Subject: Locking C-clamp for sheet and frame work

Hello,

We supply welders, body repairers and joiners. They keep asking for a third hand: a locking C-clamp, squeezed shut with one hand, that stays shut by itself until a finger releases it. We need 50,000 a year.

It must hold work from thin sheet up to 80 mm thick, and reach at least 50 mm in from the edge at any thickness. On sheet it has to clear a 35 mm upstand on either face. Work is often tapered, so it must sit flat on faces up to 10° out of parallel, with the thick end toward the throat or toward the mouth.

We want at least 1.8 kN on the work for no more than 300 N of hand force. Release should take no more than 100 N from a finger. Thickness is set by hand, without tools, and the setting must not drift under load. Many users wear gloves, so the closed handles may span 60 mm at most where the fingers lie.

Closed and locked, the clamp must lie in our existing tool tray, which leaves 310 x 150 mm and 30 mm of depth. It is often held overhead, so please keep it under 1.0 kg.

Expect some thirty clampings a day in damp workshops with grinding dust, and a drop of oil now and then at best. No product standard applies.

It will be made in our own hand-tool works. We have no coining press. Assembly is by hand at benches, and nobody there can fit or adjust clamps one by one.

Regards,
Product manager, workshop tools

The designer's answer:

Positions are measured along the screw axis, rearward from the main jaw pivot, with the clamp locked and empty.

**1. Load: size for 2 kN at the pads**

The brief asks for 1.8 kN. Users set the screw by feel and will overshoot, so every piece must carry 2 kN; for the frame in bending and its braze, that sum is still to be done. The pads sit 110 mm from the main pivot. That leaves room for the 50 mm reach, the pad itself and the root of the jaws.

**2. Adjust at the tail, not at the pad**

A threaded spindle through one jaw would need 80 mm of travel, and would stand that far outside the jaw on thick work. Instead, a screw at the rear of the frame moves the tail of the locking linkage. 22.5 turns of 1.5 mm, or 34 mm, swing the jaw 50° and open the pads to 91 mm. Another 3 mm inward grips the thinnest work.

M10 x 1.5 has a lead angle of 3°, against a friction angle of about 8° for steel on steel. It therefore holds its setting without a lock nut.

**3. A toggle that stops just past straight**

- A ratchet would lock only in steps. A toggle gives a rising force and locks at its end.
- The jaw arm is 37.6 mm between pivots, the handle 31 mm and the link 71 mm to its tail.
- The thrust line passes 30.8 mm from the main pivot, so thrust is 2,000 x 110 / 30.76 = 7.15 kN. Thin work is the worst case, because the arms become more favourable as the jaws open.
- The middle pivot stops about 0.7 mm past the thrust line. The work's reaction then holds the toggle shut. A deeper stop would be safer against knocks but harder to release.

**4. Keep side load off the screw**

The thrust reaches the tail at an angle: 6.6 kN along the screw and 2.7 kN sideways. If the link were pinned to the screw tip, the side load would act 36.5 mm ahead of the thread: 2,700 x 36.5 on an 8.16 mm core is about 1,850 MPa.

So the link only bears on the tip, and its top rides under a flat track in the frame. Its end face has a 13 mm radius. On a 5 mm wide line that gives about 1,900 MPa of contact pressure, so both faces are hardened, to 43 and 45 HRC. The link's 4.4 mm crown loads the track to about 2,130 MPa, and the frame's hardness must be set for that.

**5. One sheet part as frame, track and nut**

Two side plates would need a separate nut and track. A single 3 mm pressing in 16MnCr5 does all three jobs. It is an open channel in front and a 20 mm slotted tube behind, and it closes to a ring that is tapped.

The slot is 6 mm wide for the 5 mm link. A 12 mm cross pin in the link cannot pass the slot's lips. They begin 20 mm ahead of the locked pin, so the link stays in when the handles are pulled about.

**6. Forged jaws of two thicknesses**

Blanking a deep C from plate wastes its middle, so both jaws are forged in 42CrMo4 and hardened to 46 HRC. Bending at the inner corner is roughly 2,000 x 80 / (7.8 x 19² / 6) = 340 MPa.

Both fit the same 8.3 mm channel. The fixed jaw is 8.2 mm thick, which leaves a brazing gap. The moving jaw is 7.8 mm and runs free.

**7. Pads that turn inward more than outward**

On 80 mm work the jaws stand about 44° apart, so rigid faces would touch on their edges. Each pad turns on a rivet, 30° inward and only 8° outward. With more outward swing, a pad that has fallen over would land on its toe and stall the clamp. The soles are 26.5 mm long and 19 mm wide between the folds.

**8. Release from inside the handle**

Pulling the handles apart against a locked toggle takes a second hand. A lever inside the moving handle lies under a spur on the link and also forms the toggle's stop. Pressing its paddle turns it 11° and folds the toggle 10.8°. The spur pushes the lever back at the next closing, so it needs no spring.

The lever reaches 71.2 mm behind its rivet, some 10 mm past the end of the handle. Ending 1 mm past the handle, at 61.7 mm, it would need up to 111 N on the thinnest work at 2 kN, even when oiled. The longer arm brings that to 111 x 61.7 / 71.2 = 96 N at the very tip. A finger centred 9.5 mm further in still needs 111 N, so the paddle must grow by that much.

**9. Pivots and return spring**

- The main pivot carries 8.2 kN. A 6.9 mm shank in double shear sees 110 MPa.
- The jaw and toggle rivets carry 7.15 kN on 5.9 mm shanks, or 131 MPa.
- If these two rivets and the link's tail ran dry, release would take about 260 N, and a rare drop of oil cannot be relied on. Both rivets and the whole link therefore carry a baked film of molybdenum disulphide, which under such loads slides no harder than oiled steel. The screw's thread gets none, as its friction holds the setting.
- The return spring has 30 coils of 1 mm wire. It pulls 38 N closed and keeps the link's tail on the screw.

**Making 50,000 a year**

- **Jaws:** drop forged with 5° of draft from the middle plane. With no coining press, one side is faced to thickness. Holes are then drilled, and the pivot and pin holes reamed.
- **Frame:** blanked, pressed, then curled in a closing die while soft. It needs one thickness and gentle changes of width.
- **Moving handle and release lever:** C45 sheet, 2 and 1.5 mm, blanked, pressed, pierced and hardened. Inside radii are at least one thickness.
- **Link:** blanked from 5 mm C45, drilled and hardened.
- **Pads:** 2 mm DC01 from a progressive die, because the tight folds need soft steel. They are then case hardened.
- **Screw:** cold headed in 23MnB4, with rolled thread and knurl, then hardened.
- **Rivets:** cold headed in 23MnB4 and left unhardened, so that their tails can be spun over.
- **Finish:** the link and the jaw and toggle rivets are phosphated, sprayed with the dry film and baked before assembly. All the others are nickel plated; the coiled spring is blackened and oiled.

**Bought parts**

- Jaw pin, ISO 2338, 5 x 14.
- Spring pin for the link's tail, ISO 8752, 2.5 x 12.

**Assembly**

1. Set the fixed jaw in the frame, press in its pin, and braze the jaw and the ring's seam in one furnace run. Tap the ring, then harden and plate this body.
2. Rivet a pad to each jaw.
3. Press the pin into the link. Feed the tail into the frame on a slant, between spring tab and lips, and slide it back.
4. Rivet the moving jaw to the frame, and the release lever into the moving handle.
5. Rivet the moving handle to jaw and link.
6. Hook in the spring, run in the screw and oil the joints that have no film. Nothing is meant to be fitted individually.

**Check against the brief**

| Target | Verdict |
|---|---|
| Work up to 80 mm | Met: 91 mm |
| Reach 50 mm | Met: about 70 mm on sheet, about 56 mm at full opening |
| 35 mm upstand on sheet | Met: at least 42 mm over the middle of the throat |
| 10° taper either way | Met: 16° at the worst thickness up to 80 mm |
| 1.8 kN for 300 N | To be tested: at 2 kN we estimate 260 to 270 N with the hand 120 mm behind the main pivot, but 310 N at 100 mm, or about 280 N at 1.8 kN |
| Release at 100 N | To be tested with a longer paddle: on the thinnest work at 2 kN, an estimated 90 to 96 N at the present tip, but 111 N further in, while the dry film lasts; about 260 N if it wears through and no oil is given |
| Setting by hand, no drift | Met: 3° lead angle against about 8° of friction |
| Handle span 60 mm | Met: 53 mm |
| Tray 310 x 150 x 30 mm | Met: about 280 x 135 x 25 mm |
| Mass 1.0 kg | To be weighed: estimated 0.90 kg |
| Damp, dust, thirty clampings a day | To be tested for rust and wear |
| 50,000 a year, no coining, no individual fitting | Volume and coining: met by the processes above. Fitting: not shown until the tolerances on the toggle's 0.7 mm are summed |

There is one trade-off to know: the pads' small outward swing limits work that thickens toward the mouth. The film's life remains open. A toggle without film or oil is only just freed by the lever's full stroke, and far above 100 N. If the film wears through, both pivots and the link's tail need a longer-lasting dry bearing.

Before tooling, a clamp worn in dust and never oiled must be shown to open at 100 N, yet stay shut when knocked, also on the lever's exposed end.

design.py (build123d, millimetres) builds the pieces and their assembly, and ends with product, the parts list, where each made piece names the folder of its shop programs. Its other words: bodies: what moves as one, the first standing still; joins: how the copies of a body hold; joints: a tree, each at 0 in the pose drawn; after: joints that move first; stops: copies that meet at the end of a range; loops: pins that close a linkage; followers: pushed along until they touch; springs: their two ends; order: each copy with the way it comes from, and how far; show: about six seconds of the product at work; stands: false if it is held, hung or bolted down; comes_out: pulls right out; yearly: how many are made in a year; spec: the ratings, loads, sizes and flows of such a product; turn: leaves its place by turning.

FILE: design.py
"""Locking C-clamp with swivel pads, 280 mm, drawn locked with the pads touching."""
from math import cos, dist, pi, radians, tan

from build123d import *


# The flat pieces share one frame: x runs rearward along the screw, y up, z across the clamp.
# Outlines are lists of corners (x, y, radius).
LEAN, LIFT = 6, 59.2  # the screw's slope and height when the clamp rests on jaw and handle
A, B, C, E = (0, -3), (-8.3, -39.7), (20, -27.1), (78.8, -28.8)  # pivots of jaw, handle, link and lever
D = (86, -0.8)  # the link's tail turns about it; locked, C lies 0.7 past the line of thrust from B to the tail
OPEN, RELEASE = 73, 11  # degrees to the stops of toggle and lever
FRAME_T, SHEET, LEVER_T, LINK_T = 3, 2, 1.5, 5  # thicknesses
FIXED_T, MOVING_T = 8.2, 7.8  # the jaws: one is brazed between the cheeks, the other runs there

# Pads
REACH, PAD_TILT = 110, 3.7  # from A to the middle of the pads
PAD_L, FOLD_L, PAD_H, EAR_H, FOLD_R = 26.5, 18.4, 13.3, 19.4, 1  # sole, folded sides, heights of rivet and ear
EAR_GAP = FIXED_T + 0.8
SOLE_W = EAR_GAP + 2 * (2 * SHEET + FOLD_R)  # the flat between the folds
TOE = [(0, SOLE_W / 2, 0), (FOLD_L / 2, SOLE_W / 2, 0), (FOLD_L / 2, SOLE_W / 2 - 1.5, 1), (PAD_L / 2, SOLE_W / 2 - 1.5, 2)]  # a corner of the sole, clear of the fold
PADS = [Pos(*A) * Rot(0, 0, -PAD_TILT) * Pos(-REACH, 0) * Rot(0, 0, turn) * Pos(0, 0.04) for turn in (0, 180)]
PAD_PIVOTS = [tuple((pad * Pos(0, PAD_H)).position)[:2] for pad in PADS]
SWING_IN, SWING_OUT = 30, 8  # degrees; thick work needs 25 inward, and a pad that fell further outward would land on its toe
TIP_W, HEEL_X, NOSE_GAP = 22.4, 9, 0.2  # the pad turns on its rivet, and the jaw's nose backs its sole under an overload


def flank(x, swing):
    """The height of a jaw's tip above the pad's face, where the sole lies on it at the end of its swing."""
    return PAD_H - (PAD_H - SHEET) / cos(radians(swing)) + x * tan(radians(swing))


# A jaw's tip, from the throat outward: shoulder, nose, a square heel between the pad's ears, shoulder
TIP = [(TIP_W / 2, flank(TIP_W / 2, SWING_IN), 1.5), (4, flank(4, SWING_IN), 8), (0, SHEET + NOSE_GAP / 2, 8),
       (-HEEL_X, flank(HEEL_X, SWING_OUT), 1.5), (-HEEL_X, 6.5, 1.5), (-TIP_W / 2, 8.7, 2)]
TIPS = [[(*tuple((pad * Pos(side * x, y)).position)[:2], r) for x, y, r in TIP[::side]] for pad, side in zip(PADS, (1, -1))]

# Jaws
DRAFT, EDGE_R, RECESS = 5, 1, 0.8
FIXED_JAW = [*TIPS[0], (-113.8, 27, 20), (-112.4, 61.8, 16), (-72, 70, 240), (-25.4, 68.8, 15), (-5, 28.3, 25), (5.5, 19.7, 2), (4.6, 15.1, 1.5), (-3, 15.9, 1.5),
             (-3, 6.9, 2), (-23, -6.3, 2), (-25.8, 17.7, 30), (-37, 49.8, 11), (-70, 49, 150), (-94.3, 45.5, 12), (-99.8, 29, 25)]
MOVING_JAW = [*TIPS[1], (-102.5, -19, 25), (-99.6, -39.3, 11), (-69, -43, 200), (-38.8, -43, 8), (-32.2, -14.8, 27), (5, 10, 7.5), (8.5, -9, 7), (0, -16, 2), (3.8, -20.5, 4),
              (3.2, -25.3, 4), (-2.6, -28.3, 2), (-1.5, -46.5, 6), (-13, -45.5, 6), (-19.6, -45.2, 6), (-28.3, -63.2, 13), (-70.7, -63.5, 240), (-115.6, -56.4, 15), (-116.3, -20, 35)]
PANEL_AT, PANEL_L, PANEL_W, PANEL_TURN = (-20.8, 36.8), 17.5, 6, 110  # oval recess of the fixed jaw
HEEL_RECESS = [(-22.5, -20.3, 2), (-11.3, -29.3, 2), (-12.5, -34.5, 2), (-19, -37.3, 12), (-29.5, -45, 1.8)]
EYE_RECESS = [(-8, -14, 4), (-6.4, -26, 7), (1, -32, 7), (16, -32, 4), (16, -14, 4)]
EYE, EYE_D, EYE_T = (-1.4, -22.6), 4, 3
# ISO 2338 m6 pin, pressed through the soft cheeks and tang while they are squeezed together; it and the heel hold the jaw for brazing
PIN, PIN_D, PIN_L, PIN_HOLE = (-16, 8), 5, 14, 4.98

# Screw, and its thread in the handle: M10 x 1.5 to ISO 261, 6g in 6G to leave room for the nickel
THREAD, PITCH, SHANK_D = 10, 1.5, 8.94  # the shank is at the pitch diameter
TURNS_IN, TURNS, TURNS_OUT = 2, 22.5, 31  # in to grip the thinnest work, back to the full capacity of 91 mm, and right off the thread
SHANK_L, KNOB_L, KNOB_D, KNOB_CHAMFER = 55, 12, 18, 1
TIP_D, TIP_L, THREAD_FROM, THREAD_TO = 7.5, 1.5, 3, SHANK_L - 2 * PITCH  # along the screw from its tip, with the short run-out of ISO 3508
KNURL_TEETH, KNURL_ROWS, KNURL_STEP, KNURL_H = 28, 6, 1.2, 0.35  # diamonds round the knob, their rows, the rows' spacing and their height
MOUTH_D = 12  # the handle's countersink takes the run-out

# Fixed handle: a channel with a round back. Its rear is curled to a slotted tube, and its end closed to a ring that is brazed and tapped
BRAZE = 0.05  # the gap for the copper
CHEEK_W, TUBE_D, RING_D = FIXED_T + 2 * (BRAZE + FRAME_T), 20, THREAD - PITCH + 2 * FRAME_T  # outside widths
CURL_X, TUBE_X, NECK_X, RING_X, END_X = 66, 73, 121, 129, 140  # the lips keep the link's tail in, even with the jaws shut and the handles wide open
BACK = [(-30, 18.6, CHEEK_W), (16, 13.9, CHEEK_W), (26, 12.6, 14.9), (36, 11.3, 16.3), (47, 10.2, 18.2), (58, 9.6, 19.6), (CURL_X, 9.35, TUBE_D)]  # x, crown, width
CHEEK = [(-27.5, 25, 0), (-27.5, 5, 45), (-19.5, -22.8, 15), (11.5, -16.6, 150), (41, -8.8, 90), (CURL_X, -7.8, 3), (TUBE_X, -9, 3),
         (113.5, -9, 3), (120, -5.3, 7), (128, -7.6, 1), (129.5, -9, 1), (150, -9, 0), (150, 25, 0)]
ROOF = 6.4  # the tube's crown is pressed flat, as a track for the link's tail
BACK_X, THREAD_X, SLOT_W = -1, 126.5, LINK_T + 1  # where the back and the thread begin, and the gap between the lips
TAB_AT, TAB_L, TAB_W, TAB_BEND = (56, 9.7), 10.5, 4, 45  # the spring's tab, lanced from the back

# Moving handle and release lever are troughs, given by floor, plan (x, half width, radius), side and trim
EARS_W, FORK_W, GRIP_W, GRIP_R = MOVING_T + 0.3 + 2 * SHEET, LINK_T + 0.3 + 2 * SHEET, 15, 4.2  # over the jaw, the link and the lever
GRIP_FLOOR = [(-25, -51.8, 0), (50, -32.3, 150), (108, -43.2, 200), (150, -44.9, 0)]
GRIP_PLAN = [(-25, EARS_W / 2, 0), (4, EARS_W / 2, 8), (10, FORK_W / 2, 8), (33, FORK_W / 2, 30), (47, GRIP_W / 2, 30), (150, GRIP_W / 2, 0)]
GRIP_SIDE = [(0.5, -50, 0), (0.3, -43.3, 1), (-12.5, -49.2, 7), (-17.5, -35, 7), (21, -19, 45), (48, -21.7, 200), (80, -24.8, 8),
             (101, -36.6, 60), (133, -39.8, 12), (142, -43, 0), (142, -50, 0)]
GRIP_TRIM = [(-20, 8, 0), (139.5, 8, 7)]
LEVER_W, LEVER_R = GRIP_W - 2 * SHEET - 0.4, 2 * LEVER_T
LEVER_FLOOR = [(38, -33.25, 0), (88, -34.9, 150), (134, -30.1, 25), (160, -31.89, 0)]
LEVER_PLAN = [(38, LEVER_W / 2, 0), (160, LEVER_W / 2, 0)]
LEVER_SIDE = [(42, -40, 0), (42, -31.5, 0), (45, -31.5, 3), (52, -28.3, 10), (77, -23.8, 7), (96, -28.2, 40), (111.5, -27.8, 12), (118, -28.4, 8), (134, -27.6, 15), (153, -29.7, 0), (153, -40, 0)]
LEVER_TRIM = [(43, 3.2, 1), (49, 5.8, 0), (150, 5.8, 5)]  # from the nose, which lifts the link's spur, to the paddle's end behind the handle

# Toggle link, from the heel that ends the opening, round the tail, to the spur that stops on the lever's nose
TAIL_X, TAIL_PIN_D, TAIL_PIN_L = D[0] + 4, 2.5, 12  # ISO 8752 spring pin
TAIL = [(TAIL_X - 1.4, 8.25, 4.4), (TAIL_X + 0.06, 0.6, 13), (TAIL_X - 0.16, D[1] - 4, 4), (83.9, D[1] - 4, 6)]  # a crown under the roof, and a broad face on the screw
# The spur's sole is an arc: the lever lifts it first at the rear, for force, and then at the front, for travel
SPUR = [(67, -32.7, 2), (55, -32.3, 70), (44.5, -30, 3), (38.5, -26.8, 5)]
LINK = [(6.8, -25.3, 2), (44.5, -11.2, 1), (49.5, -13.5, 4), (53.5, -7.6, 2.5), *TAIL, (62.3, -18, 8), (61.6, -26, 6), *SPUR, (18, -34, 6)]

# Extension spring, from the jaw's eye to the handle's tab
WIRE, SPRING_D, COILS, SPRING_FREE = 1, 7.5, 30, 42  # its front hook is a plain loop with no shank
INITIAL_TENSION = 5  # N; it pulls 38 N when closed and 12 N at the widest
HOOKS = (-0.6, -22.2), (62.5, 5)

PLAY = 0.1
RIVETS = {"Main rivet": (7, 10.5, 2.8, CHEEK_W), "Jaw rivet": (6, 8, 2.2, EARS_W), "Toggle rivet": (6, 8, 2.2, FORK_W),
          "Pad rivet": (4.5, 7, 2, EAR_GAP + 2 * SHEET), "Lever rivet": (3, 5.2, 1.5, GRIP_W)}
BORE = {name: sizes[0] for name, sizes in RIVETS.items()}
FIXED_HOLES = [(PIN, PIN_HOLE), (PAD_PIVOTS[0], BORE["Pad rivet"])]
MOVING_HOLES = [(A, BORE["Main rivet"]), (B, BORE["Jaw rivet"]), (EYE, EYE_D), (PAD_PIVOTS[1], BORE["Pad rivet"])]
GRIP_HOLES = [(B, BORE["Jaw rivet"]), (C, BORE["Toggle rivet"]), (E, BORE["Lever rivet"])]


def outline(corners):
    """A flat face from corners (x, y, radius)."""
    with BuildSketch() as sketch:
        with BuildLine():
            FilletPolyline([c[:2] for c in corners], radius=[c[2] for c in corners], close=True)
        make_face()
    return sketch.face() if sketch.face().normal_at().Z > 0 else -sketch.face()


def both_sides(half):
    return [*half, *[(x, -y, r) for x, y, r in half[::-1]]]


def slab(face, z0=-20, z1=20):
    return Solid.extrude(face.moved(Pos(0, 0, z0)), (0, 0, z1 - z0))


def upright(plan):
    """A plan, drawn out downward through the moving handle."""
    return slab(plan, -10, 70).rotate(Axis.X, 90)


def holes(places):
    """Holes (place, diameter) right across the clamp."""
    return [Solid.make_cylinder(d / 2, 40, Plane((*centre, -20))) for centre, d in places]


def jaw_half(corners, recesses, height):
    """What one die forms of a jaw: drafted from the middle plane, edges rounded, with recesses (face, height of the floor, radius)."""
    with BuildPart() as half:
        extrude(outline(corners), height)
        draft(half.faces().group_by(Axis.Z)[1], Plane.XY, DRAFT)
        fillet(half.faces().sort_by(Axis.Z)[-1].edges(), EDGE_R)
        for face, floor, radius in recesses:
            with BuildPart(mode=Mode.SUBTRACT) as boss:
                extrude(face.moved(Pos(0, 0, height)), floor - height, taper=15)
                fillet(boss.faces().sort_by(Axis.Z)[0].edges(), radius)
    return half.part


def fixed_jaw_half(stock=0):
    with BuildSketch() as panel:
        with Locations(PANEL_AT):
            SlotOverall(PANEL_L, PANEL_W, PANEL_TURN)
    return jaw_half(FIXED_JAW, [(panel.face(), FIXED_T / 2 - RECESS, 0.5)], FIXED_T / 2 + stock)


def moving_jaw_half(stock=0):
    return jaw_half(MOVING_JAW, [(outline(HEEL_RECESS), MOVING_T / 2 - RECESS, 0.5), (outline(EYE_RECESS), EYE_T / 2, 2)], MOVING_T / 2 + stock)


def jaw(half, places):
    with BuildPart() as whole:
        add(half)
        mirror(about=Plane.XY)
        add(holes(places), mode=Mode.SUBTRACT)
    return whole.part


def make_fixed_jaw():
    return jaw(fixed_jaw_half(), FIXED_HOLES)


def make_moving_jaw():
    return jaw(moving_jaw_half(), MOVING_HOLES)


def arch(x, crown, width, wall, legs=50):
    """A section of the fixed handle's outside or, less the wall, of its inside: two half rounds, the legs' length apart."""
    r = width / 2 - wall
    sides = [Edge.make_line((r, -legs), (r, 0)), Edge.make_line((-r, 0), (-r, -legs))] if legs else [Edge.make_circle(r, start_angle=a, end_angle=a + 45) for a in (-45, 180)]
    with BuildLine() as rim:
        add(sides)
        ThreePointArc(sides[0] @ 1, (0, r), sides[1] @ 0)
        ThreePointArc(sides[1] @ 1, (0, -legs - r), sides[0] @ 0)
    return Face(rim.wire()).moved(Pos(x, crown - width / 2) * Rot(0, 90, 0))


def channel(wall):
    """The open front of the fixed handle, as a solid."""
    sections = [arch(*row, wall) for row in BACK]
    with BuildPart() as front:
        loft(sections[:2], ruled=True)
        loft(sections[1:])
    return front.part


def curl(wall):
    """Where the channel's legs turn in to the tube."""
    return Solid.make_loft([face.outer_wire() for face in (arch(*BACK[-1], wall, legs=8), arch(TUBE_X, TUBE_D / 2, TUBE_D, wall, legs=0))], ruled=True)


def hull():
    """The fixed handle's outside: channel, tube with its flat crown, neck and ring."""
    with BuildPart() as body:
        add(curl(0))
        revolve(outline([(TUBE_X, 0, 0), (TUBE_X, TUBE_D / 2, 0), (NECK_X, TUBE_D / 2, 14), (RING_X, RING_D / 2, 1), (END_X, RING_D / 2, 0.8), (END_X, 0, 0)]), Axis.X)
        split(bisect_by=Plane.ZX.offset(ROOF + FRAME_T), keep=Keep.BOTTOM)
        add(channel(0))
    return body.part


def hollow():
    """The fixed handle's inside, with the slot between the lips."""
    with BuildPart() as room:
        add(curl(FRAME_T))
        extrude(arch(TUBE_X, TUBE_D / 2, TUBE_D, FRAME_T, legs=0), NECK_X - TUBE_X, (1, 0, 0))
        loft([arch(x, width / 2, width, FRAME_T, legs=0) for x, width in ((NECK_X, TUBE_D), (THREAD_X, THREAD + 2 * FRAME_T - 0.2))], ruled=True)
        with Locations((CURL_X, 0)):
            Box(THREAD_X - CURL_X, 50, SLOT_W, align=(Align.MIN, Align.MAX, Align.CENTER))
        split(bisect_by=Plane.ZX.offset(ROOF), keep=Keep.BOTTOM)
        add(channel(FRAME_T))
    return room.part


def lanced_tab():
    """The opening in the back, and the tab that is bent in from it."""
    return (Pos(*TAB_AT) * Box(TAB_L, 2 * TAB_L, TAB_W, align=(Align.MIN, Align.CENTER, Align.CENTER), mode=Mode.PRIVATE),
            Pos(*TAB_AT) * Box(TAB_L, FRAME_T, TAB_W, rotation=(0, 0, -TAB_BEND), align=(Align.MIN, Align.MAX, Align.CENTER), mode=Mode.PRIVATE))


def fixed_handle(outside, inside):
    opening, tab = lanced_tab()
    with BuildPart() as handle:
        add(outside)
        add([inside, opening], mode=Mode.SUBTRACT)
        add(tab)
        add(slab(outline(CHEEK)), mode=Mode.INTERSECT)
        with Locations((BACK_X, 0)):
            Box(40, 60, CHEEK_W - 2 * FRAME_T, align=(Align.MAX, Align.CENTER, Align.CENTER), mode=Mode.SUBTRACT)
        add(holes([(A, BORE["Main rivet"]), (PIN, PIN_HOLE)]), mode=Mode.SUBTRACT)
        with Locations(Plane.YZ.offset(END_X)):
            CounterSinkHole(THREAD / 2, MOUTH_D / 2, END_X - NECK_X, 90)
    return handle.part


def make_fixed_handle():
    return fixed_handle(hull(), hollow())


def trough(floor, plan, radius, wall=0):
    """The outside of a pressed channel that is open upward or, with a wall, its inside."""
    side, top = outline([*floor, (floor[-1][0], 0, 0), (floor[0][0], 0, 0)]), outline(both_sides(plan))
    if wall:
        side, top = (Face(face.outer_wire().offset_2d(-wall)) for face in (side, top))
    with BuildPart() as body:
        add(slab(side))
        add(upright(top), mode=Mode.INTERSECT)
        fillet([e for e in body.edges() if e.bounding_box().max.Y < -20 and abs(e.center().Z) > 1], radius - wall)
    return body.part


def make_moving_handle():
    with BuildPart() as handle:
        add(trough(GRIP_FLOOR, GRIP_PLAN, GRIP_R))
        add(trough(GRIP_FLOOR, GRIP_PLAN, GRIP_R, SHEET), mode=Mode.SUBTRACT)
        add(slab(outline(GRIP_SIDE)), mode=Mode.INTERSECT)
        add(upright(outline(both_sides(GRIP_TRIM))), mode=Mode.INTERSECT)
        with Locations((GRIP_SIDE[0][0], B[1])):  # the floor ends behind the ears
            Box(40, 40, EARS_W - 2 * SHEET, align=(Align.MAX, Align.CENTER, Align.CENTER), mode=Mode.SUBTRACT)
        add(holes(GRIP_HOLES), mode=Mode.SUBTRACT)
    return handle.part


def make_release_lever():
    with BuildPart() as lever:
        add(trough(LEVER_FLOOR, LEVER_PLAN, LEVER_R))
        add(trough(LEVER_FLOOR, LEVER_PLAN, LEVER_R, LEVER_T), mode=Mode.SUBTRACT)
        add(slab(outline(LEVER_SIDE)), mode=Mode.INTERSECT)
        add(upright(outline(both_sides(LEVER_TRIM))), mode=Mode.INTERSECT)
        with Locations(E):
            Hole(BORE["Lever rivet"] / 2)
    return lever.part


def make_toggle_link():
    with BuildPart() as link:
        extrude(outline(LINK), LINK_T / 2, both=True)
        for centre, d in ((C, BORE["Toggle rivet"]), (D, TAIL_PIN_D)):
            with Locations(centre):
                Hole(d / 2)
    return link.part


def make_pad():
    """The sole lies on y = 0; its sides fold back over it and turn up as ears."""
    bend = FOLD_R + SHEET / 2
    with BuildPart() as pad:
        with BuildSketch(Plane.ZY):
            with BuildLine():
                sole = Line((0, SHEET / 2), (SOLE_W / 2, SHEET / 2))
                fold = JernArc(sole @ 1, sole % 1, bend, 180)
                back = PolarLine(fold @ 1, SHEET, 180)
                turn = JernArc(back @ 1, back % 1, bend, -90)
                PolarLine(turn @ 1, EAR_H, 90)
            trace(line_width=SHEET)
            mirror(about=Plane.YZ)
        extrude(amount=FOLD_L / 2, both=True)
        with BuildSketch():
            SlotOverall(2 * EAR_H, FOLD_L, 90)
        extrude(amount=SOLE_W, both=True, mode=Mode.INTERSECT)
        with BuildSketch(Plane.XZ):
            add(outline(both_sides(TOE)))
            mirror(about=Plane.YZ)
        extrude(amount=-SHEET)
        add(holes([((0, PAD_H), BORE["Pad rivet"])]), mode=Mode.SUBTRACT)
    return pad.part


def turned(corners):
    """A round piece about z, from corners (r, z, radius)."""
    with BuildPart() as piece:
        with BuildSketch(Plane.XZ):
            add(outline(corners))
        revolve(axis=Axis.Z)
    return piece.part


def screw_profile(knob, threaded=True):
    shank, end = SHANK_D / 2, SHANK_L + KNOB_L
    thread = [(THREAD / 2, THREAD_FROM, 0), (THREAD / 2, THREAD_TO, 0), (shank, THREAD_TO, 0)] if threaded else []
    return [(0, 0, 0), (TIP_D / 2, 0, 0.8), (TIP_D / 2, TIP_L, 0), (shank, THREAD_FROM, 0), *thread, (shank, SHANK_L, 0.5),
            (knob - KNOB_CHAMFER, SHANK_L, 0), (knob, SHANK_L + KNOB_CHAMFER, 0), (knob, end - 1.5, 1.5), (knob / 2, end, 12), (0, end, 0)]


def make_adjusting_screw():
    root, width = KNOB_D / 2 - KNURL_H, pi * (KNOB_D - 2 * KNURL_H) / KNURL_TEETH - 0.1
    with BuildPart() as tooth:
        with BuildSketch(Plane.YZ.offset(-0.05)):
            Polygon((width / 2, 0), (0, KNURL_STEP - 0.1), (-width / 2, 0), (0, 0.1 - KNURL_STEP))
        extrude(amount=KNURL_H + 0.05, taper=45)
    with BuildPart() as screw:
        add(turned(screw_profile(root)))
        with Locations([Pos(0, 0, SHANK_L + KNOB_CHAMFER + KNURL_STEP * row) * Rot(0, 0, 180 / KNURL_TEETH * row) for row in range(1, KNURL_ROWS + 1)]):
            with PolarLocations(root, KNURL_TEETH):
                add(tooth)
    return screw.part


def make_rivet(name):
    hole, head, high, grip = RIVETS[name]
    shank, z = (hole - PLAY) / 2, grip / 2
    with BuildPart() as rivet:
        with BuildSketch(Plane.XZ):
            with BuildLine():
                Polyline((head / 2, z), (shank, z), (shank, -z), (head / 2, -z))
                for side in (1, -1):
                    TangentArc((0, side * (z + high)), (head / 2, side * z), tangent=(1, 0))
                Line((0, z + high), (0, -z - high))
            make_face()
        revolve(axis=Axis.Z)
    return rivet.part


def make_spring():
    with BuildPart() as spring:
        with BuildSketch():
            Circle(SPRING_D / 2)
            Circle(SPRING_D / 2 - WIRE, mode=Mode.SUBTRACT)
        extrude(amount=dist(*HOOKS))
    return spring.part


def make_jaw_pin():
    with BuildPart() as pin:
        Cylinder(PIN_D / 2, PIN_L, align=(Align.CENTER, Align.CENTER, Align.MIN))
        chamfer(pin.edges().filter_by(GeomType.CIRCLE), PIN_D / 10)
    return pin.part


def make_tail_pin():
    with BuildPart() as pin:
        Cylinder(TAIL_PIN_D / 2 + 0.02, TAIL_PIN_L)  # as fitted; free, it is 0.3 to 0.4 larger than its hole
        chamfer(pin.edges().filter_by(GeomType.CIRCLE), TAIL_PIN_D / 10)
        Hole(0.3 * TAIL_PIN_D)
        Box(TAIL_PIN_D, 0.3, TAIL_PIN_L, align=(Align.MIN, Align.CENTER, Align.CENTER), mode=Mode.SUBTRACT)
    return pin.part


POSE = Pos(0, 0, LIFT) * Rot(90, 0, 0) * Rot(0, 0, -LEAN)


def at(x, y, z=0):
    return list((POSE * Pos(x, y, z)).position)


def way(x, y, z=0):
    return list(Vector(at(x, y, z)) - Vector(at(0, 0)))

if __name__ == "__main__":
    pad, pad_rivet = make_pad(), make_rivet("Pad rivet")
    spring_seat = Plane(HOOKS[0], x_dir=(0, 0, 1), z_dir=Vector(HOOKS[1]) - Vector(HOOKS[0]))
    assembly = Compound(children=[
        POSE * make_fixed_handle(),  # Fixed handle-1
        POSE * make_fixed_jaw(),  # Fixed jaw-1
        POSE * Pos(*PIN, -PIN_L / 2) * make_jaw_pin(),  # Jaw pin-1
        POSE * Pos(TAIL_X, 0) * Rot(0, 90, 0) * make_adjusting_screw(),  # Adjusting screw-1
        POSE * make_moving_jaw(),  # Moving jaw-1
        POSE * make_moving_handle(),  # Moving handle-1
        POSE * make_toggle_link(),  # Toggle link-1
        POSE * Pos(*D) * make_tail_pin(),  # Tail pin-1
        POSE * make_release_lever(),  # Release lever-1
        POSE * spring_seat.location * make_spring(),  # Spring-1
        POSE * Pos(*A) * make_rivet("Main rivet"),  # Main rivet-1
        POSE * Pos(*E) * make_rivet("Lever rivet"),  # Lever rivet-1
        POSE * Pos(*B) * make_rivet("Jaw rivet"),  # Jaw rivet-1
        POSE * Pos(*C) * make_rivet("Toggle rivet"),  # Toggle rivet-1
        *[POSE * place * pad for place in PADS],  # Pad
        *[POSE * Pos(*p) * pad_rivet for p in PAD_PIVOTS],  # Pad rivet
    ])


def made(name, material, **more):
    return {name: {"folder": name.lower().replace(" ", "_"), "material": material, "finish": "nickel", **more}}

def hinge(name, on, moves, centre, **more):
    return {"name": name, "type": "hinge", "on": on, "moves": moves, "at": at(*centre), "axis": ACROSS, **more}


def locked(turns, seconds):
    return {"move": {"adjust": 360 * turns, "tail.slide": PITCH * turns, "toggle": 0, "upper pad": 1.1 * turns, "lower pad": -1.1 * turns}, "seconds": seconds}


CLAMP = 2000  # N between the pads
FREED = 10.8  # degrees to which the lever lifts the toggle; dead centre is at 1.7, and friction holds it to 4.5 when oiled and 10 when dry
SWINGS = {"upper pad": [-SWING_OUT, SWING_IN], "lower pad": [-SWING_IN, SWING_OUT]}
ACROSS, REAR, UP, DOWN = way(0, 0, 1), way(1, 0), way(0, 1), way(0, -1)
product = {
    "name": "Locking C-clamp with swivel pads",
    "yearly": 50000,
    "stands": False,
    "pieces": {
        **made("Fixed jaw", "alloy steel 42CrMo4"),
        **made("Moving jaw", "alloy steel 42CrMo4"),
        **made("Fixed handle", "case-hardening steel 16MnCr5", threads=[{"male": False, "d": THREAD, "pitch": PITCH, "from": [THREAD_X, 0, 0], "to": [END_X - (MOUTH_D - THREAD) / 2, 0, 0]}]),
        **made("Moving handle", "steel C45"),
        **made("Release lever", "steel C45"),
        **made("Toggle link", "steel C45", finish="blackened steel"),  # the dark dry film, as on the jaw and toggle rivets
        **made("Pad", "steel DC01"),
        **made("Adjusting screw", "bolt steel 23MnB4", threads=[{"male": True, "d": THREAD, "pitch": PITCH, "from": [0, 0, THREAD_FROM], "to": [0, 0, THREAD_TO]}]),
        **made("Spring", "spring steel", finish="blackened steel"),
        **made("Main rivet", "bolt steel 23MnB4", set=True),
        **made("Jaw rivet", "bolt steel 23MnB4", finish="blackened steel", set=True),
        **made("Toggle rivet", "bolt steel 23MnB4", finish="blackened steel", set=True),
        **made("Pad rivet", "bolt steel 23MnB4", set=True),
        **made("Lever rivet", "bolt steel 23MnB4", set=True),
        "Jaw pin": {"bought": f"ISO2338 {PIN_D}x{PIN_L}"},
        "Tail pin": {"bought": f"spring pin ISO 8752 {TAIL_PIN_D} x {TAIL_PIN_L}", "material": "spring steel", "finish": "zinc steel", "grams": 0.3},
    },
    "bodies": {"frame": ["Fixed handle-1"], "screw": ["Adjusting screw-1"], "link": ["Toggle link-1", "Tail pin-1"], "jaw": ["Moving jaw-1"],
               "handle": ["Moving handle-1", "Jaw rivet-1", "Toggle rivet-1", "Lever rivet-1"], "lever": ["Release lever-1"],
               "upper pad": ["Pad-1", "Pad rivet-1"], "lower pad": ["Pad-2", "Pad rivet-2"]},
    "joins": [["Fixed jaw-1", "Fixed handle-1", "braze"],  # copper, in one furnace run with the ring's seam
              ["Jaw pin-1", "Fixed jaw-1", "press"], ["Jaw pin-1", "Fixed handle-1", "press"],
              ["Tail pin-1", "Toggle link-1", "press"], ["Main rivet-1", "Fixed handle-1", "stake"],
              *[[rivet, "Moving handle-1", "stake"] for rivet in ("Jaw rivet-1", "Toggle rivet-1", "Lever rivet-1")],
              *[[f"Pad rivet-{n}", f"Pad-{n}", "stake"] for n in (1, 2)]],
    "joints": [
        # the screw is set with the toggle open, and the link's tail follows its tip instead of standing still
        {"name": "adjust", "type": "screw", "on": "frame", "moves": "screw", "at": at(TAIL_X, 0), "axis": REAR, "pitch": PITCH, "range": [-360 * TURNS_IN, 360 * TURNS_OUT], "comes_out": True,
         "after": {"toggle": -OPEN / 2, "tail.slide": -PITCH * TURNS_IN}},
        # the tail has no guide but the tube round it; a hand can also pull it further forward against the spring
        {"name": "tail", "type": "turn-slide", "on": "frame", "moves": "link", "at": at(*D), "axis": REAR, "about": ACROSS, "range": [-PITCH * TURNS_IN, PITCH * TURNS]},
        hinge("toggle", "link", "handle", C, range=[-OPEN, 0]),  # at wide settings the jaw's heel meets the handle sooner, at 59 degrees at full capacity
        hinge("jaw", "frame", "jaw", A),
        hinge("release", "handle", "lever", E, range=[-RELEASE, 0], after={"toggle": -FREED}, holds_by="hand"),  # it is the lever that lifts the toggle so far
        hinge("upper pad", "frame", "upper pad", PAD_PIVOTS[0], range=SWINGS["upper pad"], after={"toggle": -OPEN}),
        hinge("lower pad", "jaw", "lower pad", PAD_PIVOTS[1], range=SWINGS["lower pad"], after={"toggle": -OPEN}),
    ],
    "loops": [{"between": ["handle", "jaw"], "at": at(*B), "axis": ACROSS}],
    "followers": [{"joint": "tail.slide", "between": ["Toggle link-1", "Adjusting screw-1"], "toward": 1}],
    "stops": [{"joint": "toggle", "at": 0, "between": ["Toggle link-1", "Release lever-1"]}, {"joint": "toggle", "at": -OPEN, "between": ["Toggle link-1", "Moving handle-1"]},
              *[{"joint": "release", "at": end, "between": ["Release lever-1", "Moving handle-1"]} for end in (-RELEASE, 0)],
              *[{"joint": joint, "at": end, "between": pair} for joint, pair in (("upper pad", ["Pad-1", "Fixed jaw-1"]), ("lower pad", ["Pad-2", "Moving jaw-1"]))
                for end in SWINGS[joint]]],
    "springs": [{"copy": "Spring-1", "from": ["jaw", at(*HOOKS[0])], "to": ["frame", at(*HOOKS[1])]}],
    "order": [
        {"group": "body", "steps": [{"put": ["Fixed handle-1"]}, {"put": ["Fixed jaw-1"], "from": UP, "travel": 25}, {"put": ["Jaw pin-1"], "from": ACROSS, "travel": 16}]},
        {"put": ["@body"]},
        {"put": ["Pad-1"], "from": DOWN, "travel": 25}, {"put": ["Pad rivet-1"], "from": ACROSS, "travel": 22},
        {"group": "link", "steps": [{"put": ["Toggle link-1"]}, {"put": ["Tail pin-1"], "from": ACROSS, "travel": 12}]},
        {"put": ["@link"], "turn": {"at": at(*D), "axis": ACROSS, "angle": 40}, "path": [way(-15.5, -1), way(-4.5, -5.5), way(0, -35)]},  # in between tab and lips, and back along them
        {"group": "jaw", "steps": [{"put": ["Moving jaw-1"]}, {"put": ["Pad-2"], "from": UP, "travel": 25}, {"put": ["Pad rivet-2"], "from": ACROSS, "travel": 22}]},
        {"put": ["@jaw"], "from": DOWN, "travel": 55}, {"put": ["Main rivet-1"], "from": ACROSS, "travel": 22},
        {"group": "handle", "steps": [{"put": ["Moving handle-1"]}, {"put": ["Release lever-1"], "from": UP, "travel": 20}, {"put": ["Lever rivet-1"], "from": ACROSS, "travel": 22}]},
        {"put": ["@handle"], "from": way(0.8, -0.6), "travel": 50}, {"put": ["Jaw rivet-1", "Toggle rivet-1"], "from": ACROSS, "travel": 20},
        {"put": ["Spring-1"], "from": DOWN, "travel": 30},  # hooked in with the handles open, first on the tab and then in the eye
        {"put": ["Adjusting screw-1"], "from": REAR, "travel": 55},
    ],
    "spec": {"size": [280, None, 135],
             "work": [{"drive": "toggle", "by": "hand", "out": "jaw", "travel": 25},  # the free swing
                      # the load rises from nothing, as the jaws flex 2.8 mm, only over the last 16 degrees before dead centre
                      {"drive": "toggle", "by": "hand", "out": "jaw", "travel": 1.3, "newtons": CLAMP * REACH}],
             "loads": [{"on": f"Pad-{n}", "newtons": CLAMP, "way": way(0, side), "at": at(*tuple(place.position)[:2])} for n, side, place in zip((1, 2), (1, -1), PADS)]},
    # oiled, the toggle flies open before the lever has used its whole stroke
    "show": [{"move": {"release": -7, "toggle": -5.2}, "seconds": 0.6}, {"move": {"release": -RELEASE, "toggle": -OPEN}, "seconds": 0.6},
             {"move": {"release": 0, "toggle": 0}, "seconds": 1.2}, locked(TURNS, 2), locked(0, 2)],
}
